We're starting evening courses where beginners learn to fly indoors, and I need a palm-sized, radio-controlled quadcopter with guarded propellers for them. The first few have to be in learners' hands this term, then about 20 a year, so nothing with a long lead time please. A one-man print workshop will build them in his evenings. He has a desktop machine and hand tools, and there's no money for moulds. Keep materials and bought parts under about $60 each.

It has to fit our storage boxes, which are 165 x 165 mm and 55 mm high inside. Aim for 55 g ready to fly and six minutes of hover. Now and then it should also lift a flat 5 g tracking tag. We already own chargers for single 3.7 V lithium cells, so the cell has to come out without tools. Full throttle should take about 23 W at 3.7 V, because we'll test on a small bench supply.

Beginners will be rough with it. Count on 20 N when the guard hits a wall, square on or corner first, and 10 N pushing down on a guard corner. A hard landing on its feet is 40 N, and upside down it may land on one point with 20 N. I want a stop they can hit from above, and a panicking thumb pushes with 30 N. If a rotor is blocked in flight, all four must stop within half a second.

**Design reasoning**

**1. What has to be lifted, and what hits it**

A 55 g craft weighs 0.54 N, or 0.59 N with the tag. Control needs thrust well above that. The blows are far larger: 20 N on the guard is over thirty times the weight. So impacts size the airframe, and every gram added for them costs flight time.

**2. Four 55 mm propellers, driven directly**

The box limits the propeller. A 55 mm disc with 4.5 mm at the tips needs an opening of 64 mm. With rotors 72 mm apart, the craft is 149.5 mm square. A 65 mm propeller with the same clearance and rim comes to 169.5 mm and misses the box. A 45 mm one needs about 55/45 = 1.22 times the hover power, and six minutes become five.

Brushless motors would last longer, but each needs a three-phase driver, which works against the $60. I take brushed coreless motors, 7 x 20 mm, with the propeller pressed onto the 1 mm shaft. At 65 g, hover needs an estimated 0.7 mN m at 29,000 rpm, against 1 mN m rated. At 0.667 mN m/A that is 1.05 A and 2.6 V, so four motors draw 2.7 W each, or 3 A from a 3.7 V cell. A 380 mAh cell used to 80% gives 0.38 x 0.8 / 3 h = 6 minutes. At the 69 g that the craft comes to, hover takes 3 x (69 / 65)^1.5 = 3.3 A, which leaves 5.5 minutes.

**3. Cell below, rotors in the middle, board on top**

The controller is 28.5 x 52 mm. The space between the ducts is a square about 36 mm across, so the board can't sit there. It goes above, where the thumb reaches its button. The cell on top would cover that button, so it goes under the arms.

From the floor up:
- cell, 4 to 10 mm
- arms, 12.2 to 16.2 mm
- blades, near 25.4 mm
- guard rim, 31.2 mm
- tray underside, 37.6 mm, which is 8.6 mm over the propeller hubs
- board top, 45.6 mm
- screw heads, 50.9 mm

The heads stand 0.26 mm above the button, so a flat floor doesn't press it when the craft lies upside down.

**4. Sockets that are also the feet**

Each arm ends in a 13 mm socket that holds the motor and stands on the floor, which saves separate legs. A tight printed bore 15 mm long would vary too much to press a thin can into. The seat is therefore reamed to 7.03 mm and only guides. A slit ring 1.4 mm tall, drilled to 6.8 mm, does the gripping.

In a 40 N landing each socket takes 10 N. The weakest arm section is at the guard screw: 10 N x 35.4 mm / 12.6 mm³ = 28 MPa. I take printed ABS at 35 MPa along its layers and 18 MPa across them, so the arms must lie along the layers. The cage's skids hang 2 mm above the floor and meet it in harder landings, before the cell does.

**5. A separate guard, open above and below**

Printing the guard with the frame would save screws, but either the ducts or the arms would need supports, and a broken ring would scrap the sockets. A mesh over the discs would keep fingers out from above, but the mass target is already tight. So there is one guard with four eight-sided ducts, 11 mm deep, around the blades. With 8 mm, about 3.5 N down on a corner would already bring the rim to the blades' plane. The discs stay open in this model. Each craft therefore comes with a printed card for its storage box: keep hands off the ducts until the rotors stand still, and wear safety glasses.

The walls are 0.95 mm, two printed beads. Between neighbouring ducts, the two walls, the rim and a 0.6 mm floor form a box that resists twisting. Sloping skins carry the box on along each ring.

**6. A stack that takes a thumb and a fall**

The tray is an X with four posts, notched for the board's corners. A brace screwed to the posts clamps the board. For 20 N on one screw, the tray bar alone would see 20 N x 16.3 mm x 2.9 mm / 24.8 mm⁴ = 38 MPa, which is too much. The brace ties the posts together and shares the bending, which brings it to an estimated 18 MPa.

Struts under the bars stand on the guard close to its feet. Under the button, a foam pad holds the board up. After 0.4 mm of give the board lands on two printed stops, so the thumb's force goes into the tray.

**7. Stopping and wiring**

The button resets the processor, and the motor switches then fall off. Comparators pull the same line when one motor's mean current passes 2.6 A. Starting all four motors at once draws about 21 A for 50 ms. The cell can give 0.38 x 60 = 22.8 A, but the firmware should ramp the start.

Motor leads climb a slit in each socket, run along the arm and rise through the guard's middle to the board's side edges. The power leads are tied under a tongue on the tray, so a tug on the plug doesn't reach the solder.

**8. Making twenty a year**

ABS suits warm motors and is light. PLA would add about 6 g to 35.5 g of prints. No piece needs a mould.

- Frame: printed top down, with supports from the bed only, so none is trapped in a socket. Rings drilled, seats reamed.
- Guard: printed rim down, so ducts and feet need no support. Screw pilots drilled to 1.6 mm.
- Tray: printed posts up, on supports.
- Brace: printed top down.
- Controller: four-layer FR4, 1 mm thick, made by a board house.
- Two pads: cut from 3 mm self-adhesive foam.
- Warning card: printed on paper, one for each storage box.
- Bought: motors, propellers, cell, plugs, switch, service socket, cable tie and 2 mm thread-forming screws.

**9. Assembly and service**

1. Solder the power leads to the board and test it on the bench supply.
2. Lay the motor leads in their slits and press in the motors.
3. Fit the guard with four screws from below, then press on the propellers.
4. Build tray, pad, board and brace on the bench. Tie down the power leads.
5. Drop the power socket through the guard's middle, seat the stack and drive two long screws.
6. Solder the eight motor leads.
7. Stick the cell's pad under the arms, slide the cell in over its lip and plug in.

A propeller turned parallel to the board's long side clears the stack and lifts off. Changing the guard means unsoldering all eight motor leads, because they run up through its middle, which the tray can't pass. I accept that for short, simple wiring.

**10. Check against the brief**

- Box: met, 149.5 x 149.5 x 50.9 mm in 165 x 165 x 55 mm.
- 55 g: missed. Prints 35.5, motors 14, cell 10.2, controller 3.5, screws 2.5, leads 2, propellers and small parts 1.6 make about 69 g. The guard alone is 19 g. What is still needed adds an estimated 5 g: larger cell 4, cage and brakes 1. Will the buyer take 74 g?
- Six minutes: missed. At 69 g it is 5.5 minutes before the arms' loss; if they take the full 8% of thrust, it is about 4.8 minutes, or 4.4 with the tag. A larger cell and cage are needed: 380 x 6 / 4.8 x (74 / 69)^1.5 = 530 mAh at the 74 g above. In the same width and length that cell is 6 x 530 / 380 = 8.4 mm thick, and lifts the arms and all above them by 2.4 mm. How the sockets, their grip and the leads follow has still to be worked out.
- 5 g tag: not shown. Estimated thrust at 3.7 V is 0.96 N, less up to 8% for the arms, against 0.73 N: 1.2 times the weight. With the larger cell and the brakes it is 0.88 / 0.78 = 1.1 times, and at 3.5 V, with 0.89 N before the arms' loss, 0.82 / 0.78 = 1.05. That isn't well above the weight: stronger motors or lighter prints must be worked out, then flown. There is no mount; the tag is taped under the cage's floor, between the skids. One over 1 mm thick hangs below them and meets the ground first in a hard landing. That could crush the lithium cell, so sockets and skids must lengthen by the excess; the box has 4.1 mm spare, of which the larger cell takes 2.4.
- 23 W at 3.7 V: to be tested; 4 x 1.55 A x 3.7 V = 23 W. A full cell drives more.
- Cell out without tools: met. Unplug it, lift its shoulder over the 0.6 mm lip and push from behind. The foam pad then has 8.2 - 6 - 0.6 = 1.6 mm left. Whether the plug fits the buyer's chargers has to be asked.
- Wall, 20 N: to be tested. With a rim 12 mm over the frame I estimate 18 MPa; this one stands 15 mm over it, so up to 18 x 15 / 12 = 23 MPa. The ABS bears that along its layers, but not across them, where I take 18 MPa. The guard's feet are printed upright and bend across theirs, so their own stress must be worked out before release, and the feet thickened if it passes 18 MPa. The test must look at them first.
- Guard corner, 10 N down: to be tested, and the weakest point. Yield is estimated at 11 N at the least. The rim stands 5.8 mm over the blades' plane and sags an estimated 5 mm at 10 N. In ducts 8 mm deep it would stand only 2.8 mm over it and sag 2.8 x 10 / 3.5 = 8 mm. A hand can still reach a blade through the open discs. That stays open: a mesh must be drawn and its mass and drag worked out, unless the buyer takes the craft with the card alone.
- Landing, 40 N: to be tested, 28 MPa calculated in the arms.
- Upside down, 20 N, and thumb, 30 N: to be tested.
- Stop from above: to be tested. The button cuts all four motors while it is held; the firmware must keep them off after the reset.
- Blocked rotor: missed. In flight the power is cut within a calculated 0.4 s, but without brakes the free rotors coast on past the half second. At low throttle the mean current may stay under the trip. Each motor needs a braking switch and a faster trip that follows the throttle; the whole stop must then be timed.
- $60: not costed. Brushed motors, printed pieces and stock bought parts serve it, but prices for materials, the board and all bought parts must be added up before release.
- Twenty a year, first few this term: not shown. No piece waits for tooling, but pairing, flight control and cut-off on radio loss still need firmware. Delivery times and the workshop's hours per craft are still to be found, and a handset chosen.

The model that follows doesn't have the larger cell and cage, the brakes or the faster trip. I hold its release for these, for the open points above, and for longer sockets and skids if the tag is thick.

design.py (build123d, millimetres) builds the pieces and their assembly, and ends with product, the parts list, where each made piece names the folder of its shop programs. Its other words: bodies: what moves as one, the first standing still; joins: how the copies of a body hold; joints: a tree, each at 0 in the pose drawn; flexible: thin and springy; cables: drawn only; order: each copy with the way it comes from, and how far; show: about six seconds of the product at work; in_place: wound, tied or threaded where it sits; yearly: how many are made in a year; spec: the ratings, loads, sizes and flows of such a product; drives: what moves each axis; tools: tool points with their payload; balances: it walks, flies, swims or balances. Part 1 of 2:

FILE: design.py
"""Printed micro quadcopter: four guarded 55 mm propellers on brushed coreless motors, one lithium cell."""

import math

from build123d import *


# Rotors: near left, near right, far right, far left
PITCH = 72
CORNERS = [(-1, -1), (1, -1), (1, 1), (-1, 1)]
SITES = [(sx * PITCH / 2, sy * PITCH / 2) for sx, sy in CORNERS]
ARM_L = PITCH / math.sqrt(2)
BLADE_ANGLES = [43, -53, 47, -40]
HANDS = [1, -1, 1, -1]  # 1 turns anticlockwise from above

# Thread-forming screws for plastics, 2 mm, pan head with cross recess
SCREW_D = 2
SCREW_HEAD_D, SCREW_HEAD_H = 3.8, 1.66
FOOT_SCREW_L, BRACE_SCREW_L, TRAY_SCREW_L = 8, 10, 16  # two diameters of full thread or more in each
PILOT_D, CLEAR_D = 1.6, 2.4
LEAD_IN = 0.3

# Coreless motor 720; its front face is z = 0
MOTOR_D, MOTOR_L = 7, 20
SHAFT_D, SHAFT_OUT = 1, 5
BEARING_NOSE_D, BEARING_NOSE_H = 2.5, 0.5
VENT_D, VENT_AT = 0.5, 2.5
REAR_RIM_W, REAR_RIM_H = 0.5, 0.4  # the can's rim is rolled over the rear cap
# The motor's inside, from the can inward
CAN_WALL, CAN_FRONT = 0.3, 0.4
COLLAR_D, COLLAR_L = 3.4, 1.6
TUBE_D, TUBE_L = 2.6, 14.5
BUSH_D, BUSH_L, BUSH_BORE = 2, 1.8, 1.04
MAGNET_D, MAGNET_L = 5, 11.7
COIL_D, COIL_BORE, COIL_TOP, COIL_L = 6.1, 5.4, 1.4, 14.8
HUB_TOP, HUB_T, THRUST_D, THRUST_H = 15, 0.9, 1.8, 0.4
COMMUTATOR_D, COMMUTATOR_L = 2, 2.3
BRUSH_T, BRUSH_W, BRUSH_L, BRUSH_TOP = 0.15, 0.8, 3.2, 17
CAP_T, CAP_FLOOR = 1.2, 0.6

# Frame
SOCKET_D, SOCKET_H = 13, 16.2
SEAT_D = 7.03  # guides a 7 mm coreless motor without gripping it, reamed
GRIP_D, GRIP_Z, GRIP_H = 6.8, 3, 1.4  # a slit ring grips the can, also where the drill cuts 0.1 large
SHELL_T, DECK_T, CHAMBER_Z, GROOVE_H = 1, 1.8, 5.6, 5  # the socket is hollow from the ring's funnel up to its deck, and round the ring
LEDGE_H, LEDGE_W = 1.2, 0.4  # it stops the motor and keeps its leads off the floor
ARM_W, ARM_T = 9, 4
ARM_BLEND_R, CROTCH_R = 20, 3
SLIT_W, SLIT_L = 2, 16
CHANNEL_W, CHANNEL_DEPTH, CHANNEL_FROM, CHANNEL_TO = 6, 2.8, 26, 43  # under each arm
COUNTERBORE_D, COUNTERBORE_H = 4.4, 1.8  # keeps the screw heads off the cell
ARM_Z = SOCKET_H - ARM_T
MOTOR_Z = LEDGE_H + MOTOR_L

# The cell's cage under the arms' crossing: two walls that end in skids, a slatted floor, a lip in front and two stops behind
BAY_W, BAY_H, BAY_PLAY = 25, 8.2, 0.3
CAGE_WALL, CAGE_FLOOR, CAGE_COVE, SKID_Z = 1, 1, 0.8, 2
CATCH_H, CATCH_L = 0.6, 1.8
BACKSTOP_W, BACKSTOP_T = 5, 1.2
FLOOR_Z = ARM_Z - BAY_H

# Guard
OPENING, OPENING_R = 64, 5.5  # across flats; corner radius
GUARD_FLATS, GUARD_R, NOTCH_R = 77.5, 8, 5
GUARD_H, EDGE_T = 11, 1.2  # deep enough that a push on a corner leaves the rim above the blades
RIM_T, EDGE_W = 0.8, 1  # the rim is thinner behind its edge
WALL_T = 0.95  # two beads
FLARE_W, FLARE_H = 1.2, 3
HAUNCH_W = 0.7
KEEL_T, KEEL_FROM, KEEL_COVE, KEEL_COVE_L = 0.6, 20, 0.8, 22  # a floor closes the two walls of each web into a box, which bears twisting
SKIN_TOP, SKIN_W, SKIN_END = 6.2, 1.2, 10  # sloping skins carry that box on along each ring's first sides
SKIN_ROOT, SKIN_KNEE = 3.4, 9.4  # below the one and above the other, the sharp corners behind a skin are filled
RUNOUT_T, RUNOUT_L = 1.5, 12  # where a skin ends the wall is three beads thick, and tapers out beyond its corner
GUSSET_W, GUSSET_AT = 8, 59  # the rim keeps its full thickness in the notches
FOOT_D, FOOT_H, FOOT_AT = 5.5, 4, 11
SPIGOT_D, SPIGOT_H = 4.4, 0.6  # cones that centre the feet on the frame
FOOT_PILOT_L = 7
FOOT_WEB_L = 2.5  # each foot meets its duct's wall over its full width
BOSS_D = 4.6
LEG_SEAT_D = 4.8  # countersinks centre and seat the tray's legs
DIMPLE_H, DIMPLE_PLAY, DIMPLE_RIM, DIMPLE_PAD_T = 0.6, 0.1, 1.3, 1.8  # its struts stand in dimples
RIB_T, RIB_W, RIB_AT, RIB_SIDE = 1, 8.6, 22.6, 86.5  # ribs tie the ducts' walls together where they part
GUARD_Z = SOCKET_H + FOOT_H
GUARD_TOP = GUARD_Z + GUARD_H
FEET = [(sx * FOOT_AT, sy * FOOT_AT) for sx, sy in CORNERS]

# Tray
LEG_D, LEG_H = 6, 6.4
EAR_X = 18.3
EAR_BAR_W = 4
TRAY_T = 2.4
POST_X, POST_Y = 16.25, 27
POST_H, POST_L = 8, 4  # from the tray's underside; along its bar, between the round ends
BAR_W = 4.4
STRUT_D, STRUT_Y = 3.6, 13  # a strut under each bar stands on the guard, beside a foot
SPINE_W, SPINE_H = 1.8, 4.8  # a rib on each bar, from the tray's underside
PILOT_CONE_D, PILOT_CONE_H = 3.6, 0.4  # cones on the posts centre the brace
NOTCH_PLAY = 0.4
STOP_W, STOP_L, STOP_GAP = 1.2, 4, 0.4  # under a hard press on the button the board lands on two stops beside its pad
TRAY_Z = GUARD_TOP + LEG_H
EARS = [(-EAR_X, 0), (EAR_X, 0)]
POSTS = [(sx * POST_X, sy * POST_Y) for sx, sy in CORNERS]
STRUTS = [(sx * STRUT_Y * POST_X / POST_Y, sy * STRUT_Y) for sx, sy in CORNERS]

# A cable tie 2.5 x 100 straps the power leads under a tongue of the tray, and takes the plug's pull off their solder joints
TIE_AT = (-1.6, -14)
TIE_W, TIE_T, TIE_HEAD = 2.5, 1, (5, 4.7, 3.6)
TONGUE_W, TONGUE_T, TONGUE_HEAD_W, TONGUE_HEAD_L = 3.6, 3.2, 5.2, 1.2

# Controller
BOARD_W, BOARD_L, BOARD_T, BOARD_R = 28.5, 52, 1, 1.5
PAD_X = 12.3
MOTOR_PAD_Y = {-1: (-8, -4.2), 1: (4.2, 0.4)}  # plus and minus, of the near and the far motors
MOTOR_HOLE_D = 0.6
POWER_PADS = [(-6.5, -18), (-2.4, -18)]  # plus, minus
POWER_HOLE_D = 1.6
MOTOR_PADS = [[(sx * PAD_X, y) for y in MOTOR_PAD_Y[sy]] for sx, sy in CORNERS]
BOARD_TOP = TRAY_Z + POST_H
BOARD_Z = BOARD_TOP - BOARD_T

# Tactile switch 6 x 6 x 5, surface mount
SWITCH_AT = (0, -4.5)
SWITCH_W, SWITCH_BODY_H, SWITCH_H = 6, 3.5, 5
SWITCH_SPAN, SWITCH_LEG_W, SWITCH_LEG_PITCH = 9, 0.7, 4.5
BUTTON_D, BUTTON_TRAVEL = 3.5, 0.25

# Service socket: PicoBlade 53398, four pins at 1.25 mm, mouth down; its origin is the middle of its front edge
PORT_AT = (3.1, -25)
PORT_W, PORT_D, PORT_H = 6.75, 3.7, 4.7
PORT_EAR_SPAN, PORT_EAR_D, PORT_EAR_H = 10.1, 2.6, 2.6
PORT_PITCH = 1.25

# Brace
BRACE_T, SHOE_T = 3, 0.6
WAIST_W, WAIST_L = 12.4, 12.6
BRIDGE_Y = -14.7
WINDOW_W = 6.8
RELIEF_W, RELIEF_H = 10, 1  # over the switch's legs
BRACE_TOP = BOARD_TOP + SHOE_T + BRACE_T

# Foam pads, cut from self-adhesive sheet; the board squeezes its pad by a third and the cell by a quarter
FOAM_T, FOAM_SQUEEZED, FOAM_R = 3, 2, 1
BOARD_PAD = (6, 6)
CELL_PAD = (12, 12)

# Propeller. Stations: radius, chord, blade angle, thickness
PROP_HUB_D, PROP_NECK_D, PROP_HUB_H = 4.4, 3.8, 7
PROP_CAP_H, PROP_CROWN_D, PROP_CROWN_H, PROP_VENT_D = 2.2, 3.3, 0.9, 0.6
PROP_BORE, PROP_BORE_L = 0.97, 6
PROP_GAP = 0.3  # over the motor's bearing nose, set with a feeler
BLADE_Z, BLADE_CAMBER = 3.4, 0.05
STATIONS = [(0.8, 3.1, 38, 1.2), (4, 5.4, 26, 0.95), (8, 7.2, 19, 0.8), (12, 8.3, 14.5, 0.7), (16, 8.8, 12, 0.65), (20, 8.3, 10, 0.6),
            (23, 7.2, 9, 0.55), (25.2, 5.6, 8, 0.5), (26.5, 3.9, 8, 0.45), (27.2, 2.2, 8, 0.4), (27.5, 0.8, 8, 0.3)]
PROP_Z = MOTOR_Z + BEARING_NOSE_H + PROP_GAP

# Cell and its plug pair, which hangs on edge on its four leads
CELL_W, CELL_NOSE_Y = 24, -27.5
CELL_L, CELL_T = 46, 6
NOSE_W, NOSE_L, NOSE_T = 20.5, 8, 4.3
SEAM_T, SEAM_L = 0.6, 5.5
PLUG_X, PLUG_Y = -5, -23
PLUG_PITCH = 2
PLUG_GAP = 2  # over the cell's nose
SHROUD_W, SHROUD_H, SHROUD_L, SHROUD_WALL = 4, 6, 10, 0.6
PLUG_IN, PLUG_OUT = 5, 4
PLUG_Z = FLOOR_Z + (CELL_T + NOSE_T + SHROUD_H) / 2 + PLUG_GAP

# Leads
MOTOR_LEAD_D, POWER_LEAD_D = 0.8, 1.8
POWER_BEND_R = 3 * POWER_LEAD_D
LEAD_SQUEEZE = 0.2  # of the soft sleeves, under the tie

ON_FLOOR = (Align.CENTER, Align.CENTER, Align.MIN)
HANGING = (Align.CENTER, Align.CENTER, Align.MAX)


def octagon(flats, radius=0):
    with BuildSketch(mode=Mode.PRIVATE) as outline:
        RegularPolygon(flats / 2, 8, major_radius=False, rotation=22.5)
        if radius:
            fillet(outline.vertices(), radius)
    return outline.sketch


def cross_bars(width):
    """The X that the tray and the brace share."""
    with BuildSketch() as bars:
        for x, y in POSTS[:2]:
            SlotCenterPoint((0, 0), (x, y), width)
    return bars.sketch


def post_outlines():
    inward = 1 - POST_L / 2 / math.hypot(POST_X, POST_Y)
    with BuildSketch() as posts:
        for x, y in POSTS:
            SlotCenterPoint((x * inward, y * inward), (x, y), BAR_W)
    return posts.sketch


def cage():
    """The cell slides in from the front over the lip, and its pad presses it down behind that. In a hard landing the skids, not the cell, meet the ground."""
    side, under = BAY_W / 2, FLOOR_Z - CAGE_FLOOR
    shoulder, tail = CELL_NOSE_Y + NOSE_L - BAY_PLAY, CELL_NOSE_Y + CELL_L + BAY_PLAY
    front, back = shoulder - CATCH_L, tail + BACKSTOP_T
    near, far = (side + CAGE_WALL / 2 + way * (ARM_W / math.sqrt(2) - CAGE_WALL) for way in (-1, 1))  # where a wall hangs from an arm
    with BuildPart() as bay:
        with BuildSketch(Plane.YZ.offset(side)):
            Polygon((front, SKID_Z), (back, SKID_Z), (back, ARM_Z - (back - far)), (far, ARM_Z), (near, ARM_Z), (0, ARM_Z - near),
                    (-near, ARM_Z), (-far, ARM_Z), (front, ARM_Z + front + far), align=None)
        extrude(amount=CAGE_WALL)
        with BuildSketch(Plane.XY.offset(SKID_Z)):  # pillars, which lead the wall round the foot screws
            with Locations((FOOT_AT, -FOOT_AT), (FOOT_AT, FOOT_AT)):
                Circle(COUNTERBORE_D / 2 + CAGE_WALL)
            Rectangle(BAY_W, CELL_L, mode=Mode.SUBTRACT)
        extrude(amount=ARM_Z - SKID_Z)
        with BuildSketch(Plane.XZ.offset(-back)):
            Polygon((side - BACKSTOP_W, FLOOR_Z), (side, FLOOR_Z), (side, FLOOR_Z + BACKSTOP_W), align=None)
        extrude(amount=BACKSTOP_T)
        with BuildSketch(Plane.XZ.offset(-back)):  # a cove, on which the floor's bridge begins
            Polygon((side - CAGE_COVE, FLOOR_Z), (side, FLOOR_Z), (side, FLOOR_Z + CAGE_COVE), align=None)
        extrude(amount=back - front)
        mirror(about=Plane.YZ)
        with BuildSketch(Plane.YZ):
            Polygon((front, under), (back, under), (back, FLOOR_Z), (shoulder, FLOOR_Z), (shoulder, FLOOR_Z + CATCH_H),
                    (shoulder - CATCH_L / 2, FLOOR_Z + CATCH_H), (front, FLOOR_Z), align=None)
            with GridLocations(2 * FOOT_AT, 0, 2, 1):
                Rectangle(COUNTERBORE_D, 2 * ARM_Z, mode=Mode.SUBTRACT)
        extrude(amount=side, both=True)
    return bay.part


def socket_room():
    """The motor's seat, the chamber above its gripping ring and the groove round that ring."""
    seat, grip, shell, ledge = SEAT_D / 2, GRIP_D / 2, SOCKET_D / 2 - SHELL_T, SEAT_D / 2 - LEDGE_W
    deck, ring_top, sleeve_r = SOCKET_H - DECK_T, GRIP_Z + GRIP_H, shell - SHELL_T
    with BuildPart() as room:
        with BuildSketch(Plane.XZ):
            Polygon((sleeve_r, 0), (shell, 0), (shell, GROOVE_H), (sleeve_r, GROOVE_H), align=None)
        revolve(axis=Axis.Z)
        Box(SOCKET_D, SLIT_W + 2 * SHELL_T, SOCKET_H, align=ON_FLOOR, mode=Mode.SUBTRACT)
        with BuildSketch(Plane.XZ):
            Polygon((0, 0), (ledge - LEDGE_H / 2, 0), (ledge, LEDGE_H), (seat, LEDGE_H), (seat, GRIP_Z), (grip, GRIP_Z), (grip, ring_top),
                    (seat, ring_top + LEAD_IN), (seat, CHAMBER_Z), (shell, CHAMBER_Z + shell - seat), (shell, deck), (seat, deck),
                    (seat, SOCKET_H - LEAD_IN), (seat + LEAD_IN, SOCKET_H), (0, SOCKET_H), align=None)
        revolve(axis=Axis.Z)
    return room.part


def make_frame():
    """Four arms with slit motor sockets, and the cell's cage under their crossing."""
    bay, room = cage(), socket_room()
    with BuildPart() as frame:
        with BuildSketch(Plane.XY.offset(ARM_Z)) as plan:
            for angle in (45, -45):
                Rectangle(2 * ARM_L, ARM_W, rotation=angle)
            with Locations(*SITES):
                Circle(SOCKET_D / 2)
            fillet([v for v in plan.vertices() if ARM_L / 2 < math.hypot(v.X, v.Y) < ARM_L - SOCKET_D / 4], ARM_BLEND_R)
            fillet([v for v in plan.vertices() if math.hypot(v.X, v.Y) < ARM_W], CROTCH_R)
        extrude(amount=ARM_T)
        with Locations(*SITES):
            Cylinder(SOCKET_D / 2, ARM_Z, align=ON_FLOOR)
        chamfer(frame.edges().group_by(Axis.Z)[0], LEAD_IN)
        add(bay)
        with BuildSketch(Plane.XY.offset(ARM_Z)):
            with PolarLocations((CHANNEL_FROM + CHANNEL_TO) / 2, 4, 45):
                RectangleRounded(CHANNEL_TO - CHANNEL_FROM, CHANNEL_W, 2)
        extrude(amount=CHANNEL_DEPTH, mode=Mode.SUBTRACT)
        with PolarLocations(ARM_L, 4, 45):
            add(room, mode=Mode.SUBTRACT)
        with BuildSketch():
            with PolarLocations(ARM_L - SLIT_L / 2, 4, 45):
                SlotOverall(SLIT_L, SLIT_W)
        extrude(amount=SOCKET_H, mode=Mode.SUBTRACT)
        with Locations(*[(x, y, SOCKET_H) for x, y in FEET]):
            CounterSinkHole(CLEAR_D / 2, SPIGOT_D / 2 + 0.15, ARM_T, 90)
        with Locations(*FEET):
            Cylinder(COUNTERBORE_D / 2, ARM_Z + COUNTERBORE_H, align=ON_FLOOR, mode=Mode.SUBTRACT)
    return frame.part


def duct():
    """One eight-sided wall with a flared mouth; its lower edge is z = 0."""
    inner, neck = OPENING / 2, GUARD_H - FLARE_H
    path = octagon(OPENING, OPENING_R).face().outer_wire()
    with BuildPart() as wall:
        with BuildSketch(Plane.XZ):
            with BuildLine():
                Polyline((inner + FLARE_W, GUARD_H), (inner + WALL_T + HAUNCH_W, GUARD_H), (inner + WALL_T + HAUNCH_W, GUARD_H - RIM_T),
                         (inner + WALL_T, neck), (inner + WALL_T, 0), (inner, 0), (inner, neck))
                TangentArc((inner, neck), (inner + FLARE_W, GUARD_H), tangent=(0, 1))
            make_face()
        sweep(path=path)
    return wall.part


def fork():
    """What closes the web along +x into a box: its floor, its rib, and the two skins that branch from it."""
    inner, top = OPENING / 2, GUARD_H - RIM_T
    wall, lean, side = inner + WALL_T / 2, (SKIN_TOP - SKIN_W) / top, PITCH / 2 - inner - WALL_T
    crotch = math.sqrt(2) * (inner + SKIN_W / 2)  # where the skins' lower edges meet
    thick, corner = inner + RUNOUT_T, math.tan(math.pi / 8)
    with BuildPart() as box:
        with BuildSketch(Plane((PITCH / 2, PITCH / 2, 0), x_dir=(1, -1, 0), z_dir=(-1, -1, 0)).offset(-SKIN_END)):
            Polygon((wall, 0), (inner + SKIN_W, 0), (inner + SKIN_TOP, top), (inner + lean * SKIN_KNEE, top),
                    (inner + lean * SKIN_KNEE, SKIN_KNEE), (inner + lean * SKIN_ROOT, SKIN_ROOT), (wall, SKIN_ROOT), align=None)
        extrude(amount=inner)
        with BuildSketch() as runout:  # the skin's load runs out round the ring's corner
            with Locations(SITES[2]):
                Polygon((0, 0), Vector(thick, SKIN_END - WALL_T).rotate(Axis.Z, -45), (thick, -thick * corner), (wall, RUNOUT_L - thick * corner), align=None)
            fillet(runout.vertices().sort_by(Axis.X)[-1], OPENING_R + RUNOUT_T)
            with Locations(SITES[2]):
                add(octagon(OPENING + WALL_T, OPENING_R + WALL_T / 2), mode=Mode.SUBTRACT)
        extrude(amount=top)
        with BuildSketch():
            Polygon((KEEL_FROM, 0), (crotch, 0), (crotch + GUARD_H, GUARD_H), (KEEL_FROM, GUARD_H), align=None)
            with Locations(SITES[2]):
                add(octagon(OPENING + WALL_T, OPENING_R + WALL_T / 2), mode=Mode.SUBTRACT)
        extrude(amount=KEEL_T)
        with BuildSketch(Plane.YZ.offset(PITCH / 2)):  # a cove, on which the floor's bridge begins
            Polygon((side - KEEL_COVE, KEEL_T), (side, KEEL_T), (side, KEEL_T + KEEL_COVE), align=None)
        extrude(amount=KEEL_COVE_L / 2, both=True)
        split(bisect_by=Plane.XZ, keep=Keep.BOTTOM)
        mirror(about=Plane.XZ)
        with BuildSketch(Plane.YZ.offset(RIB_AT)):
            Trapezoid(RIB_W, top, RIB_SIDE, align=(Align.CENTER, Align.MIN))
        extrude(amount=RIB_T / 2, both=True)
    return box.part


def make_guard():
    """Four ducts under one flat rim, joined by boxed webs, on four feet; the ducts' lower edge is z = 0."""
    wall, web, outside = duct(), fork(), octagon(GUARD_FLATS)
    mouth = octagon(OPENING + 2 * (FLARE_W + 0.3), OPENING_R + FLARE_W + 0.3)
    with BuildPart() as guard:
        with BuildSketch(Plane.XY.offset(GUARD_H)) as rim:
            with Locations(*SITES):
                add(outside)
            notches = [v for v in rim.vertices() if min(abs(v.X), abs(v.Y)) < 1]
            tips = [v for v in rim.vertices() if v not in notches]
            fillet(tips, GUARD_R)
            fillet([v for v in rim.vertices() if min(abs(v.X), abs(v.Y)) < 1], NOTCH_R)
            with Locations(*SITES):
                add(mouth, mode=Mode.SUBTRACT)
        extrude(amount=-EDGE_T)
        with BuildSketch(Plane.XY.offset(GUARD_H - EDGE_T)):
            add(Face(rim.sketch_local.face().outer_wire()))
            offset(amount=-EDGE_W)
            with PolarLocations(GUSSET_AT, 4):
                Rectangle(GUSSET_W, GUSSET_W, rotation=45, mode=Mode.SUBTRACT)
        extrude(amount=EDGE_T - RIM_T, mode=Mode.SUBTRACT)
        with Locations(*SITES):
            add(wall)
        with PolarLocations(0, 4):
            add(web)
        with Locations(*EARS):
            Cylinder(BOSS_D / 2, GUARD_H - RIM_T, align=ON_FLOOR)
        with Locations(*[(x, y, -FOOT_H) for x, y in FEET]):
            Cylinder(FOOT_D / 2, FOOT_H + GUARD_H - RIM_T, align=ON_FLOOR)
            Cone(SPIGOT_D / 2 - SPIGOT_H, SPIGOT_D / 2, SPIGOT_H, align=HANGING)
        with PolarLocations(FOOT_AT * math.sqrt(2), 4, 45):
            Box(FOOT_WEB_L, FOOT_D, GUARD_H - RIM_T, align=(Align.MIN, Align.CENTER, Align.MIN))
        with Locations(*[(x, y, GUARD_H) for x, y in EARS]):
            Cylinder(LEG_D / 2, DIMPLE_PAD_T, align=HANGING)
            CounterSinkHole(PILOT_D / 2, LEG_SEAT_D / 2, GUARD_H, 90)
        with Locations(*[(x, y, GUARD_H) for x, y in STRUTS]):
            Cylinder(STRUT_D / 2 + DIMPLE_RIM, DIMPLE_PAD_T, align=HANGING)
            Cone(STRUT_D / 2 + DIMPLE_PLAY - DIMPLE_H, STRUT_D / 2 + DIMPLE_PLAY, DIMPLE_H, align=HANGING, mode=Mode.SUBTRACT)
        with Locations(*[Location((x, y, -FOOT_H - SPIGOT_H), (180, 0, 0)) for x, y in FEET]):
            Hole(PILOT_D / 2, FOOT_PILOT_L + SPIGOT_H)
    return guard.part


def make_tray():
    """A ribbed X on two screwed legs and four struts, with four notched posts that take the controller's corners."""
    bars, spines, posts, pad_room = cross_bars(BAR_W), cross_bars(SPINE_W), post_outlines(), BOARD_PAD[0] + 2 * LEAD_IN
    tongue_end = TIE_AT[1] - TIE_W / 2 - LEAD_IN
    with BuildPart() as tray:
        with BuildSketch():
            add(bars)
            Rectangle(2 * EAR_X, EAR_BAR_W)
            with Locations(*EARS):
                Circle(LEG_D / 2)
        extrude(amount=TRAY_T)
        extrude(spines, amount=SPINE_H)
        extrude(posts, amount=POST_H)
        for spots, d, seat_d in ((EARS, LEG_D, LEG_SEAT_D), (STRUTS, STRUT_D, STRUT_D)):
            taper = (d - seat_d) / 2 + DIMPLE_H
            with Locations(*[(x, y, taper - DIMPLE_H - LEG_H) for x, y in spots]):
                Cylinder(d / 2, LEG_H + DIMPLE_H - taper, align=ON_FLOOR)
                Cone(d / 2 - taper, d / 2, taper, align=HANGING)
        with Locations(SWITCH_AT):  # a pedestal, whose foam pad keeps the board up against the brace
            Box(pad_room + 2 * STOP_W, BOARD_PAD[1], POST_H - BOARD_T - FOAM_SQUEEZED, align=ON_FLOOR)
            with GridLocations(pad_room + STOP_W, 0, 2, 1):
                Box(STOP_W, STOP_L, POST_H - BOARD_T - STOP_GAP, align=ON_FLOOR)
        with BuildSketch():
            with Locations((TIE_AT[0], tongue_end)):
                Rectangle(TONGUE_W, SWITCH_AT[1] - tongue_end, align=(Align.CENTER, Align.MIN))
                Rectangle(TONGUE_HEAD_W, TONGUE_HEAD_L, align=(Align.CENTER, Align.MAX))
        extrude(amount=TONGUE_T)
        with Locations(*[(x, y, POST_H) for x, y in POSTS]):
            Cone(PILOT_CONE_D / 2, PILOT_CONE_D / 2 - PILOT_CONE_H, PILOT_CONE_H, align=ON_FLOOR)
        with BuildSketch(Plane.XY.offset(POST_H)):
            RectangleRounded(BOARD_W + 2 * NOTCH_PLAY, BOARD_L + 2 * NOTCH_PLAY, BOARD_R + NOTCH_PLAY)
        extrude(amount=-BOARD_T, mode=Mode.SUBTRACT)
        with Locations(*[(x, y, POST_H + PILOT_CONE_H) for x, y in POSTS]):
            CounterSinkHole(PILOT_D / 2, PILOT_D / 2 + LEAD_IN, POST_H + PILOT_CONE_H, 90)
        with Locations(*[(x, y, TRAY_T) for x, y in EARS]):
            CounterSinkHole(CLEAR_D / 2, CLEAR_D / 2 + LEAD_IN, counter_sink_angle=90)
    return tray.part


def make_brace():
    """The X over the controller; its shoes, on z = 0, hold the board's corners down."""
    bars, shoes = cross_bars(BAR_W), post_outlines()
    bridge_x = -BRIDGE_Y * POST_X / POST_Y
    with BuildPart() as brace:
        with BuildSketch(Plane.XY.offset(SHOE_T)):
            add(bars)
            Rectangle(WAIST_W, WAIST_L)
            Polygon((0, 0), (-bridge_x, BRIDGE_Y), (bridge_x, BRIDGE_Y), align=None)
            with Locations(SWITCH_AT):
                Rectangle(WINDOW_W, WINDOW_W, mode=Mode.SUBTRACT)
        extrude(amount=BRACE_T)
        extrude(shoes, amount=SHOE_T)
        with Locations((*SWITCH_AT, SHOE_T)):
            Box(RELIEF_W, WINDOW_W, RELIEF_H, align=ON_FLOOR, mode=Mode.SUBTRACT)
        with Locations(*[(x, y, SHOE_T + BRACE_T) for x, y in POSTS]):
            CounterSinkHole(CLEAR_D / 2, CLEAR_D / 2 + LEAD_IN, counter_sink_angle=90)
        with Locations(*[Location((x, y, 0), (180, 0, 0)) for x, y in POSTS]):
            CounterSinkHole(CLEAR_D / 2, PILOT_CONE_D / 2 + DIMPLE_PLAY, counter_sink_angle=90)
    return brace.part


def make_controller():
    with BuildPart() as board:
        with BuildSketch():
            RectangleRounded(BOARD_W, BOARD_L, BOARD_R)
            with Locations(*[pad for pair in MOTOR_PADS for pad in pair]):
                Circle(MOTOR_HOLE_D / 2, mode=Mode.SUBTRACT)
            with Locations(*POWER_PADS):
                Circle(POWER_HOLE_D / 2, mode=Mode.SUBTRACT)
        extrude(amount=BOARD_T)
    return board.part


def foam_pad(size):
    with BuildPart() as pad:
        with BuildSketch():
            RectangleRounded(*size, FOAM_R)
        extrude(amount=FOAM_T)
    return pad.part


def make_board_pad():
    return foam_pad(BOARD_PAD)


def make_cell_pad():
    return foam_pad(CELL_PAD)


def sleeve(outside, bore, top, length):
    with BuildPart() as part:
        with BuildSketch(Plane.XY.offset(-top)):
            Circle(outside / 2)
            Circle(bore / 2, mode=Mode.SUBTRACT)
        extrude(amount=-length)
    return part.part


def make_motor_can():
    """Drawn steel; it closes the magnetic circuit, and its collar holds the bearing tube."""
    outer, inner, lip, cap = MOTOR_D / 2, MOTOR_D / 2 - CAN_WALL, MOTOR_D / 2 - REAR_RIM_W, REAR_RIM_H - MOTOR_L
    with BuildPart() as can:
        with BuildSketch(Plane.XZ) as section:
            Polygon((TUBE_D / 2, 0), (TUBE_D / 2, -COLLAR_L), (COLLAR_D / 2, -COLLAR_L), (COLLAR_D / 2, -CAN_FRONT),
                    (inner, -CAN_FRONT), (inner, cap), (lip, cap), (lip, -MOTOR_L), (outer, -MOTOR_L), (outer, 0), align=None)
            fillet(section.vertices().group_by(Axis.X)[-1].sort_by(Axis.Y)[-1], CAN_FRONT)
        revolve(axis=Axis.Z)
        with PolarLocations(VENT_AT, 2, 180):
            Hole(VENT_D / 2, CAN_FRONT)
    return can.part


def make_motor_tube():
    with BuildPart() as tube:
        Cylinder(TUBE_D / 2, TUBE_L, align=HANGING)
        Cylinder(BUSH_D / 2, TUBE_L, align=HANGING, mode=Mode.SUBTRACT)
        Cylinder(BEARING_NOSE_D / 2, BEARING_NOSE_H, align=ON_FLOOR)
        Hole(SHAFT_D / 2 + 0.1)
    return tube.part


def make_motor_bush():
    return sleeve(BUSH_D, BUSH_BORE, 0, BUSH_L)


def make_motor_magnet():
    return sleeve(MAGNET_D, TUBE_D, TUBE_L - MAGNET_L, MAGNET_L)


def make_motor_coil():
    return sleeve(COIL_D, COIL_BORE, COIL_TOP, COIL_L)


def make_motor_commutator():
    """The hub that carries the coil, with five segments on its sleeve; its collar takes the thrust to the rear bush."""
    with BuildPart() as hub:
        with Locations((0, 0, -HUB_TOP)):
            Cylinder(COIL_BORE / 2, HUB_T, align=HANGING)
            Cylinder(THRUST_D / 2, THRUST_H, align=ON_FLOOR)
        with Locations((0, 0, -HUB_TOP - HUB_T)):
            Cylinder(COMMUTATOR_D / 2, COMMUTATOR_L, align=HANGING)
            with PolarLocations(COMMUTATOR_D / 2, 5):
                Box(0.3, 0.12, COMMUTATOR_L, align=HANGING, mode=Mode.SUBTRACT)
        Cylinder(SHAFT_D / 2, MOTOR_L, align=HANGING, mode=Mode.SUBTRACT)
    return hub.part


def make_motor_shaft():
    with BuildPart() as shaft:
        with Locations((0, 0, SHAFT_OUT)):
            Cylinder(SHAFT_D / 2, SHAFT_OUT + MOTOR_L - REAR_RIM_H - CAP_FLOOR - 0.05, align=HANGING)
        chamfer(shaft.edges().filter_by(GeomType.CIRCLE), 0.1)
    return shaft.part


def make_motor_brush():
    """A spring leaf on a post that stands in the rear cap; it trails on a commutator that turns clockwise."""
    cap_top = REAR_RIM_H + CAP_T - MOTOR_L
    with BuildPart() as brush:
        with Locations((-BRUSH_L + 1, COMMUTATOR_D / 2, -BRUSH_TOP)):
            Box(BRUSH_L, BRUSH_T, BRUSH_W, align=(Align.MIN, Align.MIN, Align.MAX))
            Box(BRUSH_W, BRUSH_W / 2, -BRUSH_TOP - cap_top, align=(Align.MIN, Align.MIN, Align.MAX))
    return brush.part


def make_anticlockwise_motor_brush():
    with BuildPart() as brush:
        mirror(make_motor_brush(), about=Plane.YZ)
    return brush.part


def make_motor_cap():
    """It plugs the can and takes the shaft's end; the leads leave its rear face."""
    with BuildPart() as cap:
        with Locations((0, 0, REAR_RIM_H - MOTOR_L)):
            Cylinder(MOTOR_D / 2 - CAN_WALL, CAP_T, align=ON_FLOOR)
        with Locations((0, 0, REAR_RIM_H + CAP_FLOOR - MOTOR_L)):
            Cylinder(COMMUTATOR_D / 2 + 0.2, CAP_T, align=ON_FLOOR, mode=Mode.SUBTRACT)
    return cap.part


def blade_section(hand, radius, chord, angle, thick):
    """A cambered aerofoil across the blade, thickest toward its leading edge, which lies high."""
    place = Plane.YZ.offset(radius).location * Location((0, BLADE_Z), hand * angle)

    def side(start):
        turns = [start + k * math.pi / 6 for k in range(7)]
        points = [(hand * chord / 2 * math.cos(t), BLADE_CAMBER * chord * (math.sin(t) ** 2 - 0.5) + thick / 2 * math.sin(t) * (1 + 0.3 * math.cos(t))) for t in turns]
        return Edge.make_spline([(place * Location(p)).position for p in points], parameters=turns)

    return Wire([side(0), side(math.pi)])


def propeller(hand):
    """Two twisted blades along x, on a hub that is pressed onto the motor's shaft."""
    blade = Solid.make_loft([blade_section(hand, *station) for station in STATIONS])
    neck, cap, cap_z = PROP_NECK_D / 2, PROP_HUB_D / 2, PROP_HUB_H - PROP_CAP_H
    with BuildPart() as prop:
        with BuildSketch(Plane.XZ):
            Polygon((0, 0), (neck, 0), (neck, cap_z), (cap, cap_z + cap - neck), (cap, PROP_HUB_H - PROP_CROWN_H), (PROP_CROWN_D / 2, PROP_HUB_H), (0, PROP_HUB_H), align=None)
        revolve(axis=Axis.Z)
        with PolarLocations(0, 2):
            add(blade)
        with Locations(Location((0, 0, 0), (180, 0, 0))):
            CounterSinkHole(PROP_BORE / 2, PROP_BORE / 2 + LEAD_IN, PROP_BORE_L, 90)
        Hole(PROP_VENT_D / 2)
    return prop.part


def make_anticlockwise_propeller():
    return propeller(1)


def make_clockwise_propeller():
    return propeller(-1)


def make_switch_body():
    side, tip = SWITCH_W / 2, SWITCH_SPAN / 2
    leg = [(side - 0.3, 1), (side - 0.3, 1.3), (side + 0.7, 1.3), (side + 0.7, 0.3), (tip, 0.3), (tip, 0), (side + 0.4, 0), (side + 0.4, 1)]
    with BuildPart() as body:
        Box(SWITCH_W, SWITCH_W, SWITCH_BODY_H - 0.4, align=ON_FLOOR)
        with Locations((0, 0, SWITCH_BODY_H)):
            Box(SWITCH_W - 0.3, SWITCH_W - 0.3, 0.4, align=HANGING)  # the steel cover
            Cylinder(BUTTON_D / 2 + 0.1, 1.3, align=HANGING, mode=Mode.SUBTRACT)
        for y in (-SWITCH_LEG_PITCH / 2, SWITCH_LEG_PITCH / 2):
            with BuildSketch(Plane.XZ.offset(y)):
                with BuildLine():
                    Polyline(*leg, close=True)
                make_face()
                mirror(about=Plane.YZ)
            extrude(amount=SWITCH_LEG_W / 2, both=True)
        with Locations((0, 0, SWITCH_BODY_H)):
            with GridLocations(SWITCH_LEG_PITCH, SWITCH_LEG_PITCH, 2, 2):
                Cylinder(0.45, 0.2, align=ON_FLOOR)  # the pegs that rivet the cover on
    return body.part


def make_switch_button():
    with BuildPart() as button:
        with Locations((0, 0, SWITCH_H)):
            Cylinder(BUTTON_D / 2, SWITCH_H - SWITCH_BODY_H + 0.8, align=HANGING)
        chamfer(button.edges().group_by(Axis.Z)[-1], 0.15)
    return button.part


def make_service_socket():
    front = (Align.CENTER, Align.MIN, Align.MAX)
    with BuildPart() as port:
        Box(PORT_W, PORT_D, PORT_H, align=front)
        Box(PORT_EAR_SPAN, PORT_EAR_D, PORT_EAR_H, align=front)
        with Locations((0, 0.5, -1.2)):
            Box(PORT_W - 1, PORT_D - 1, PORT_H, align=front, mode=Mode.SUBTRACT)
        with Locations((0, 0, -1.2)):  # the window and slit of the plug's catch
            Box(1, 0.5, 1.4, align=front, mode=Mode.SUBTRACT)
            Box(0.3, 0.5, PORT_H, align=front, mode=Mode.SUBTRACT)
        with Locations((0, PORT_D - 1.5, -1.2)):
            with GridLocations(PORT_PITCH, 0, 4, 1):
                Box(0.3, 0.5, 2.4, align=front)
    return port.part


def make_cell():
    """The foil pouch, whose folded side seams run on beside the nose; the nose's tip is y = 0."""
    with BuildPart() as cell:
        with Locations((0, NOSE_L, 0)):
            Box(CELL_W, CELL_L - NOSE_L, CELL_T, align=(Align.CENTER, Align.MIN, Align.MIN))
        fillet(cell.edges().filter_by(Axis.Y) + cell.faces().sort_by(Axis.Y)[-1].edges(), 1)
        with Locations((0, NOSE_L, CELL_T / 2)):
            with GridLocations(CELL_W - SEAM_T, 0, 2, 1):
                Box(SEAM_T, SEAM_L, NOSE_T, align=(Align.CENTER, Align.MAX, Align.CENTER))
    return cell.part


def make_cell_nose():
    """The tabs and the protection board under polyimide tape."""
    with BuildPart() as nose:
        with Locations((0, 0, CELL_T / 2)):
            Box(NOSE_W, NOSE_L, NOSE_T, align=(Align.CENTER, Align.MIN, Align.CENTER))
        fillet(nose.faces().sort_by(Axis.Y)[0].edges(), 0.8)
    return nose.part


def make_power_socket():
    """The shroud on the controller's leads; they enter at y = 0."""
    along = (Align.CENTER, Align.MAX, Align.CENTER)
    with BuildPart() as shroud:
        Box(SHROUD_W, SHROUD_L, SHROUD_H, align=along)
        chamfer(shroud.edges().filter_by(Axis.Y), 0.3)
        with Locations((0, PLUG_IN - SHROUD_L, 0)):
            Box(SHROUD_W - 2 * SHROUD_WALL, PLUG_IN, SHROUD_H - 2 * SHROUD_WALL, align=along, mode=Mode.SUBTRACT)
    return shroud.part


def make_cell_plug():
    """The plug on the cell's leads; its tip is y = 0."""
    along = (Align.CENTER, Align.MAX, Align.CENTER)
    with BuildPart() as plug:
        Box(SHROUD_W - 2 * SHROUD_WALL, PLUG_IN, SHROUD_H - 2 * SHROUD_WALL, align=along)
        chamfer(plug.faces().sort_by(Axis.Y)[-1].edges(), LEAD_IN)
        with Locations((0, -PLUG_IN, 0)):
            Box(SHROUD_W - SHROUD_WALL, PLUG_OUT, SHROUD_H - SHROUD_WALL, align=along)
    return plug.part


def make_cable_tie():
    """Drawn tight round the tongue, whose underside is z = 0, and the two leads; the tail is cut flush under the head."""
    low, (head_l, _, head_h) = LEAD_SQUEEZE - POWER_LEAD_D, TIE_HEAD
    with BuildPart() as tie:
        with BuildSketch(Plane.XZ):
            with Locations((0, (TONGUE_T + low) / 2)):
                RectangleRounded(TONGUE_W + 2 * TIE_T, TONGUE_T - low + 2 * TIE_T, TIE_T)
                Rectangle(TONGUE_W, TONGUE_T - low, mode=Mode.SUBTRACT)
        extrude(amount=TIE_W / 2, both=True)
        with BuildSketch(Plane.XY.offset(low)):
            with Locations(((TONGUE_W + TIE_T) / 2, 0)):
                RectangleRounded(*TIE_HEAD[:2], head_l / 5)
        extrude(amount=-head_h)
    return tie.part


def tapping_screw(length):
    shank, head = SCREW_D / 2, SCREW_HEAD_D / 2
    with BuildPart() as screw:
        with BuildSketch(Plane.XZ):
            with BuildLine():
                Polyline((head, 0.8), (head, 0), (shank, 0), (shank, 1.6 - length), (0.2, -length), (0, -length), (0, SCREW_HEAD_H), (1.1, SCREW_HEAD_H))
                RadiusArc((1.1, SCREW_HEAD_H), (head, 0.8), 0.9)
            make_face()
        revolve(axis=Axis.Z)
        for plane in (Plane.XZ, Plane.YZ):
            with BuildSketch(plane):
                Polygon((-1.1, SCREW_HEAD_H), (-0.3, 0.5), (0.3, 0.5), (1.1, SCREW_HEAD_H), align=None)
            extrude(amount=0.25, both=True, mode=Mode.SUBTRACT)
    return screw.part


def make_foot_screw():
    return tapping_screw(FOOT_SCREW_L)


def make_brace_screw():
    return tapping_screw(BRACE_SCREW_L)


def make_tray_screw():
    return tapping_screw(TRAY_SCREW_L)


def cable(d, colour, points):
    """A lead through points; at each it heads from the point before to the one after."""
    spots = [Vector(p) for p in points]
    legs = [(b - a).normalized() for a, b in zip(spots, spots[1:])]
    ways = [legs[0], *[(a + b).normalized() for a, b in zip(legs, legs[1:])], legs[-1]]
    return {"d": d, "finish": f"{colour} plastic", "through": [["airframe", [round(v, 2) for v in p], [round(v, 2) for v in w]] for p, w in zip(spots, ways)]}


def motor_lead(rotor, pole):
    """From under the motor up the socket's slit, along the arm, past the guard's foot, up through its middle and round the board's edge."""
    (sx, sy), pad_y = CORNERS[rotor], MOTOR_PADS[rotor][pole][1]
    aside = (0.45, -0.45)[pole]
    under = LEDGE_H - MOTOR_LEAD_D / 2
    on_arm = [(1.4, under + REAR_RIM_H), (3.3, under - 0.05), (5.2, 1.8), (5.9, 4.2), (5.9, 11), (6.8, 15), (9.5, SOCKET_H + 1), (15, SOCKET_H + 1.5), (22, SOCKET_H + 1.3)]
    points = [((ARM_L - s - aside) / math.sqrt(2), (ARM_L - s + aside) / math.sqrt(2), z) for s, z in on_arm]
    points += [(16.2 - aside, 12.6 + aside / 2, 17.8), (13.4 - aside / 2, 7.4 + aside, 18.7), (9.6, 4.8 + aside, 22), (8.6, 4.6 + aside, GUARD_TOP), (9.2, 4.6 + aside, 36)]
    edge = BOARD_W / 2
    y, rise_y = sy * pad_y, max(sy * pad_y, 3.4)
    points += [(11.4, (4.4 + aside + rise_y) / 2, 39.6), (edge + 0.6, (3 * rise_y + y) / 4, 41.8), (edge + 1.9, (rise_y + 3 * y) / 4, BOARD_Z - 0.4),
               (edge + 0.4, y, BOARD_TOP + 0.7), (PAD_X, y, BOARD_TOP + MOTOR_LEAD_D / 2)]
    colour = "yellow" if pole else "white" if HANDS[rotor] > 0 else "red"
    return cable(MOTOR_LEAD_D, colour, [(sx * x, sy * y, z) for x, y, z in points])


def pigtail(pole, colour, lean):
    """From its hole in a bow over the board's edge, through the tie, and in a slack bow down through the guard's middle to the socket."""
    (pad_x, pad_y), side = POWER_PADS[pole], (-1, 1)[pole]
    tied_x, tied_z, end_z = TIE_AT[0] + side * TONGUE_W / 4, TRAY_Z - (POWER_LEAD_D - LEAD_SQUEEZE) / 2, PLUG_Z - side * PLUG_PITCH / 2
    start = math.radians(20)
    bow_y, bow_z = pad_y - POWER_BEND_R * math.cos(start), BOARD_TOP - POWER_BEND_R * math.sin(start)
    points = [(pad_x - lean * share, bow_y + POWER_BEND_R * math.cos(math.radians(a)), bow_z + POWER_BEND_R * math.sin(math.radians(a)))
              for a, share in ((20, 0), (35, 0.02), (70, 0.15), (105, 0.45), (140, 0.8), (175, 1), (210, 0.9), (245, 0.5))]
    points += [((pad_x + tied_x) / 2, -20.6, 37.6), (tied_x - 0.2, TIE_AT[1] - 2.6, tied_z - 0.1), (tied_x, TIE_AT[1], tied_z), (tied_x, TIE_AT[1] + 4, tied_z - 0.1)]
    points += [(tied_x - 0.1, -4.8, 34.4), (tied_x - 0.3, -2, 27.5), (tied_x - 0.6, -4.8, 20.6)]
    points += [(-3.9, -10, 18), (-4.8, -16.5, end_z + 0.9), (PLUG_X, -20.5, end_z)] if side < 0 else [(-1.9, -9.6, 17.2), (-3.9, -15.6, end_z + 1), (PLUG_X, -20.5, end_z)]
    return cable(POWER_LEAD_D, colour, [*points, (PLUG_X, PLUG_Y, end_z)])


def power_leads():
    """From the controller to the socket, and from the plug to the cell."""
    upper, lower = PLUG_Z + PLUG_PITCH / 2, PLUG_Z - PLUG_PITCH / 2
    tail, nose_z = PLUG_Y - SHROUD_L - PLUG_OUT, FLOOR_Z + CELL_T / 2
    return [
        pigtail(0, "red", 1.6),
        pigtail(1, "black", 3),
        cable(POWER_LEAD_D, "red", [(4, CELL_NOSE_Y + 3, nose_z + NOSE_T / 2 + 0.4), (10.2, -26.8, 10.2), (15, -28.6, 9), (17.3, -32.8, 8), (16.2, -38.6, 6.5), (12, -42, 5.5),
                                    (7.2, -43.9, 6), (1.6, -44, 9.6), (-2.8, -41, upper - 1.4), (PLUG_X, tail, upper)]),
        cable(POWER_LEAD_D, "black", [(4, CELL_NOSE_Y, nose_z), (8, -31, 5.5), (13.5, -35.5, 3.5), (14.6, -41.5, 3), (11.8, -46.4, 3.5), (6.3, -50.3, 4), (0.8, -51.3, 4),
                                      (-3.9, -49.5, 4.4), (-6, -45.5, 6.2), (-5.2, -41.2, lower - 2.4), (PLUG_X, tail, lower)]),
    ]

if __name__ == "__main__":
    motors = [Location((x, y, MOTOR_Z), (0, 0, math.degrees(math.atan2(-y, -x)))) for x, y in SITES]
    props = [Location((x, y, PROP_Z), (0, 0, angle)) for (x, y), angle in zip(SITES, BLADE_ANGLES)]
    can, tube, bush, magnet, cap, brush = make_motor_can(), make_motor_tube(), make_motor_bush(), make_motor_magnet(), make_motor_cap(), make_motor_brush()
    clockwise_motors, anticlockwise_motors, anticlockwise_brush = motors[1::2], motors[0::2], make_anticlockwise_motor_brush()
    shaft, commutator, coil = make_motor_shaft(), make_motor_commutator(), make_motor_coil()
    anticlockwise, clockwise = make_anticlockwise_propeller(), make_clockwise_propeller()
    foot_screw, brace_screw, tray_screw = make_foot_screw(), make_brace_screw(), make_tray_screw()
    assembly = Compound(children=[
        Location((0, 0, 0)) * make_frame(),  # Frame-1
        Location((0, 0, GUARD_Z)) * make_guard(),  # Guard-1
        Location((0, 0, TRAY_Z)) * make_tray(),  # Tray-1
        Location((*TIE_AT, TRAY_Z)) * make_cable_tie(),  # Cable tie-1
        Location((*SWITCH_AT, BOARD_Z - FOAM_SQUEEZED)) * make_board_pad(),  # Board pad-1
        Location((0, 0, BOARD_Z)) * make_controller(),  # Controller-1
        Location((*SWITCH_AT, BOARD_TOP)) * make_switch_body(),  # Switch body-1
        Location((*SWITCH_AT, BOARD_TOP)) * make_switch_button(),  # Switch button-1
        Location((*PORT_AT, BOARD_Z)) * make_service_socket(),  # Service socket-1
        Location((0, 0, BOARD_TOP)) * make_brace(),  # Brace-1
        *[Location((x, y, ARM_Z + COUNTERBORE_H), (180, 0, 0)) * foot_screw for x, y in FEET],  # Foot screw
        *[Location((x, y, BRACE_TOP), (0, 0, 30)) * brace_screw for x, y in POSTS],  # Brace screw
        *[Location((x, y, TRAY_Z + TRAY_T), (0, 0, 45)) * tray_screw for x, y in EARS],  # Tray screw
        *[place * can for place in clockwise_motors],  # Motor can
        *[place * tube for place in clockwise_motors],  # Motor tube
        *[place * Location((0, 0, z)) * bush for place in clockwise_motors for z in (0, BUSH_L - TUBE_L)],  # Motor bush
        *[place * magnet for place in clockwise_motors],  # Motor magnet
        *[place * cap for place in clockwise_motors],  # Motor cap
        *[place * Location((0, 0, 0), (0, 0, turn)) * brush for place in clockwise_motors for turn in (0, 180)],  # Motor brush
        *[place * shaft for place in clockwise_motors],  # Motor shaft
        *[place * commutator for place in clockwise_motors],  # Motor commutator
        *[place * coil for place in clockwise_motors],  # Motor coil
        *[place * can for place in anticlockwise_motors],  # Anticlockwise motor can
        *[place * tube for place in anticlockwise_motors],  # Anticlockwise motor tube
        *[place * Location((0, 0, z)) * bush for place in anticlockwise_motors for z in (0, BUSH_L - TUBE_L)],  # Anticlockwise motor bush
        *[place * magnet for place in anticlockwise_motors],  # Anticlockwise motor magnet
        *[place * cap for place in anticlockwise_motors],  # Anticlockwise motor cap
        *[place * Location((0, 0, 0), (0, 0, turn)) * anticlockwise_brush for place in anticlockwise_motors for turn in (0, 180)],  # Anticlockwise motor brush
        *[place * shaft for place in anticlockwise_motors],  # Anticlockwise motor shaft
        *[place * commutator for place in anticlockwise_motors],  # Anticlockwise motor commutator
        *[place * coil for place in anticlockwise_motors],  # Anticlockwise motor coil
        *[place * anticlockwise for place in props[0::2]],  # Anticlockwise propeller
        *[place * clockwise for place in props[1::2]],  # Clockwise propeller
        Location((0, 0, ARM_Z - FOAM_T)) * make_cell_pad(),  # Cell pad-1
        Location((0, CELL_NOSE_Y, FLOOR_Z)) * make_cell(),  # Cell-1
        Location((0, CELL_NOSE_Y, FLOOR_Z)) * make_cell_nose(),  # Cell nose-1
        Location((PLUG_X, PLUG_Y, PLUG_Z)) * make_power_socket(),  # Power socket-1
        Location((PLUG_X, PLUG_Y - SHROUD_L + PLUG_IN, PLUG_Z)) * make_cell_plug(),  # Cell plug-1
    ])

MOTORS = {name: f"brushed coreless motor 720, {hand}, 3.7 V 6.7 W, 53000 rpm, shaft 1, leads 120" for name, hand in (("Motor", "clockwise"), ("Anticlockwise motor", "anticlockwise"))}
MOTOR_PARTS = {  # material, finish, grams
    "can": ("steel, nickel plated", "nickel", 1.05),
    "tube": ("brass", "brass", 0.26),
    "bush": ("sintered bronze", "bronze", 0.03),
    "magnet": ("neodymium", "nickel", 1.25),
    "cap": ("PA6", "black plastic", 0.06),
    "brush": ("phosphor bronze", "bronze", 0.005),
    "shaft": ("stainless steel", "steel", 0.15),
    "commutator": ("copper on PBT", "copper", 0.06),
    "coil": ("enamelled copper", "copper", 0.6),
}
CELL = "lithium polymer pouch cell 6 x 24 x 46, 3.7 V, 380 mAh, 60C, with 30 A protection board"
SWITCH = "tactile switch 6 x 6 x 5, surface mount, 1.6 N"
PLUGS = "keyed two-pin cell plug pair, 1.3 mm round pins, 15 A, 30 A burst, on 20 AWG silicone leads"
ROTORS = range(1, 5)
PROPELLERS = ["Anticlockwise propeller-1", "Clockwise propeller-1", "Anticlockwise propeller-2", "Clockwise propeller-2"]
UP, DOWN = [0, 0, 1], [0, 0, -1]
CORNER_AT = PITCH / 2 + GUARD_FLATS / 2 / math.sqrt(2)
GUARD_CORNER = [CORNER_AT, -CORNER_AT, GUARD_TOP]


def motor(n, part, k=None):
    """The copy of that part in rotor n's motor; k tells twin parts apart."""
    name, pair = "Anticlockwise motor" if HANDS[n - 1] > 0 else "Motor", (n + 1) // 2
    return f"{name} {part}-{pair if k is None else 2 * pair - k}"


def motor_parts(n):
    return [motor(n, part, k) for part in MOTOR_PARTS for k in ((1, 0) if part in ("bush", "brush") else (None,))]


def throttle(*stages):
    """Each stage gives the turns of the four rotors in its seconds; each rotor runs its own way."""
    angles, steps = [0, 0, 0, 0], []
    for turns, seconds in stages:
        angles = [angle + 360 * hand * n for angle, hand, n in zip(angles, HANDS, turns)]
        steps.append({"move": {f"rotor {n}": angle for n, angle in zip(ROTORS, angles)}, "seconds": seconds, "steady": True})
    return steps


product = {
    "name": "Printed micro quadcopter",
    "yearly": 20,
    "pieces": {
        "Frame": {"folder": "frame", "material": "ABS", "finish": "black plastic"},
        "Guard": {"folder": "guard", "material": "ABS", "finish": "black plastic"},
        "Tray": {"folder": "tray", "material": "ABS", "finish": "black plastic"},
        "Brace": {"folder": "brace", "material": "ABS", "finish": "black plastic"},
        "Controller": {"folder": "controller", "material": "FR4", "finish": "black plastic"},
        "Board pad": {"folder": "board_pad", "material": "foam", "finish": "black foam"},
        "Cell pad": {"folder": "cell_pad", "material": "foam", "finish": "black foam"},
        **{f"{name} {part}": {"bought": unit, "material": material, "finish": finish, "grams": grams}
           for name, unit in MOTORS.items() for part, (material, finish, grams) in MOTOR_PARTS.items()},
        "Anticlockwise propeller": {"bought": "propeller 55 mm, two blades, anticlockwise, for a 1 mm shaft", "material": "PP", "finish": "black plastic", "grams": 0.26},
        "Clockwise propeller": {"bought": "propeller 55 mm, two blades, clockwise, for a 1 mm shaft", "material": "PP", "finish": "black plastic", "grams": 0.26},
        "Switch body": {"bought": SWITCH, "material": "pa6", "finish": "steel", "grams": 0.25},  # black nylon under a steel cover
        "Switch button": {"bought": SWITCH, "material": "pom", "finish": "black plastic", "grams": 0.034},
        "Service socket": {"bought": "PicoBlade header 53398, 4 pins, 1.25 mm pitch", "material": "PA6", "finish": "#e6e0c8 plastic", "grams": 0.15},
        "Cell": {"bought": CELL, "material": "foil pouch, lithium polymer", "finish": "silver foil", "grams": 9.6},
        "Cell nose": {"bought": CELL, "material": "circuit board under polyimide tape", "finish": "#b8a028 plastic", "grams": 0.6},
        "Power socket": {"bought": PLUGS, "material": "PA6", "finish": "white plastic", "grams": 0.25},
        "Cell plug": {"bought": PLUGS, "material": "PA6", "finish": "white plastic", "grams": 0.15},
        "Cable tie": {"bought": "cable tie 2.5 x 100, nylon, 80 N", "material": "pa66", "finish": "black plastic", "grams": 0.15, "flexible": True},  # without its tail
        "Foot screw": {"bought": f"TAPPING {SCREW_D}x{FOOT_SCREW_L}", "finish": "nickel"},
        "Brace screw": {"bought": f"TAPPING {SCREW_D}x{BRACE_SCREW_L}", "finish": "nickel"},
        "Tray screw": {"bought": f"TAPPING {SCREW_D}x{TRAY_SCREW_L}", "finish": "nickel"},
    },
    "bodies": {
        "airframe": ["Frame-1"],
        **{f"rotor {n}": [motor(n, "shaft"), motor(n, "commutator"), motor(n, "coil"), prop] for n, prop in zip(ROTORS, PROPELLERS)},
        "button": ["Switch button-1"],
    },
    "joins": [
        *[[motor(n, "can"), "Frame-1", "press"] for n in ROTORS],
        *[[prop, motor(n, "shaft"), "press"] for n, prop in zip(ROTORS, PROPELLERS)],
        ["Switch body-1", "Controller-1", "solder"],
        ["Service socket-1", "Controller-1", "solder"],
        ["Board pad-1", "Tray-1", "glue"],  # both pads by their adhesive backing
        ["Cell pad-1", "Frame-1", "glue"],
        ["Cell nose-1", "Cell-1", "glue"],  # as sold, the nose hangs on the cell's tabs and is taped to it
        ["Cable tie-1", "Tray-1", "tie"],
    ],
    "joints": [
        *[{"name": f"rotor {n}", "type": "hinge", "on": "airframe", "moves": f"rotor {n}", "at": [x, y, MOTOR_Z], "axis": UP} for n, (x, y) in zip(ROTORS, SITES)],
        {"name": "button", "type": "slide", "on": "airframe", "moves": "button", "at": [*SWITCH_AT, BOARD_TOP + SWITCH_H], "axis": DOWN, "range": [0, BUTTON_TRAVEL]},
    ],
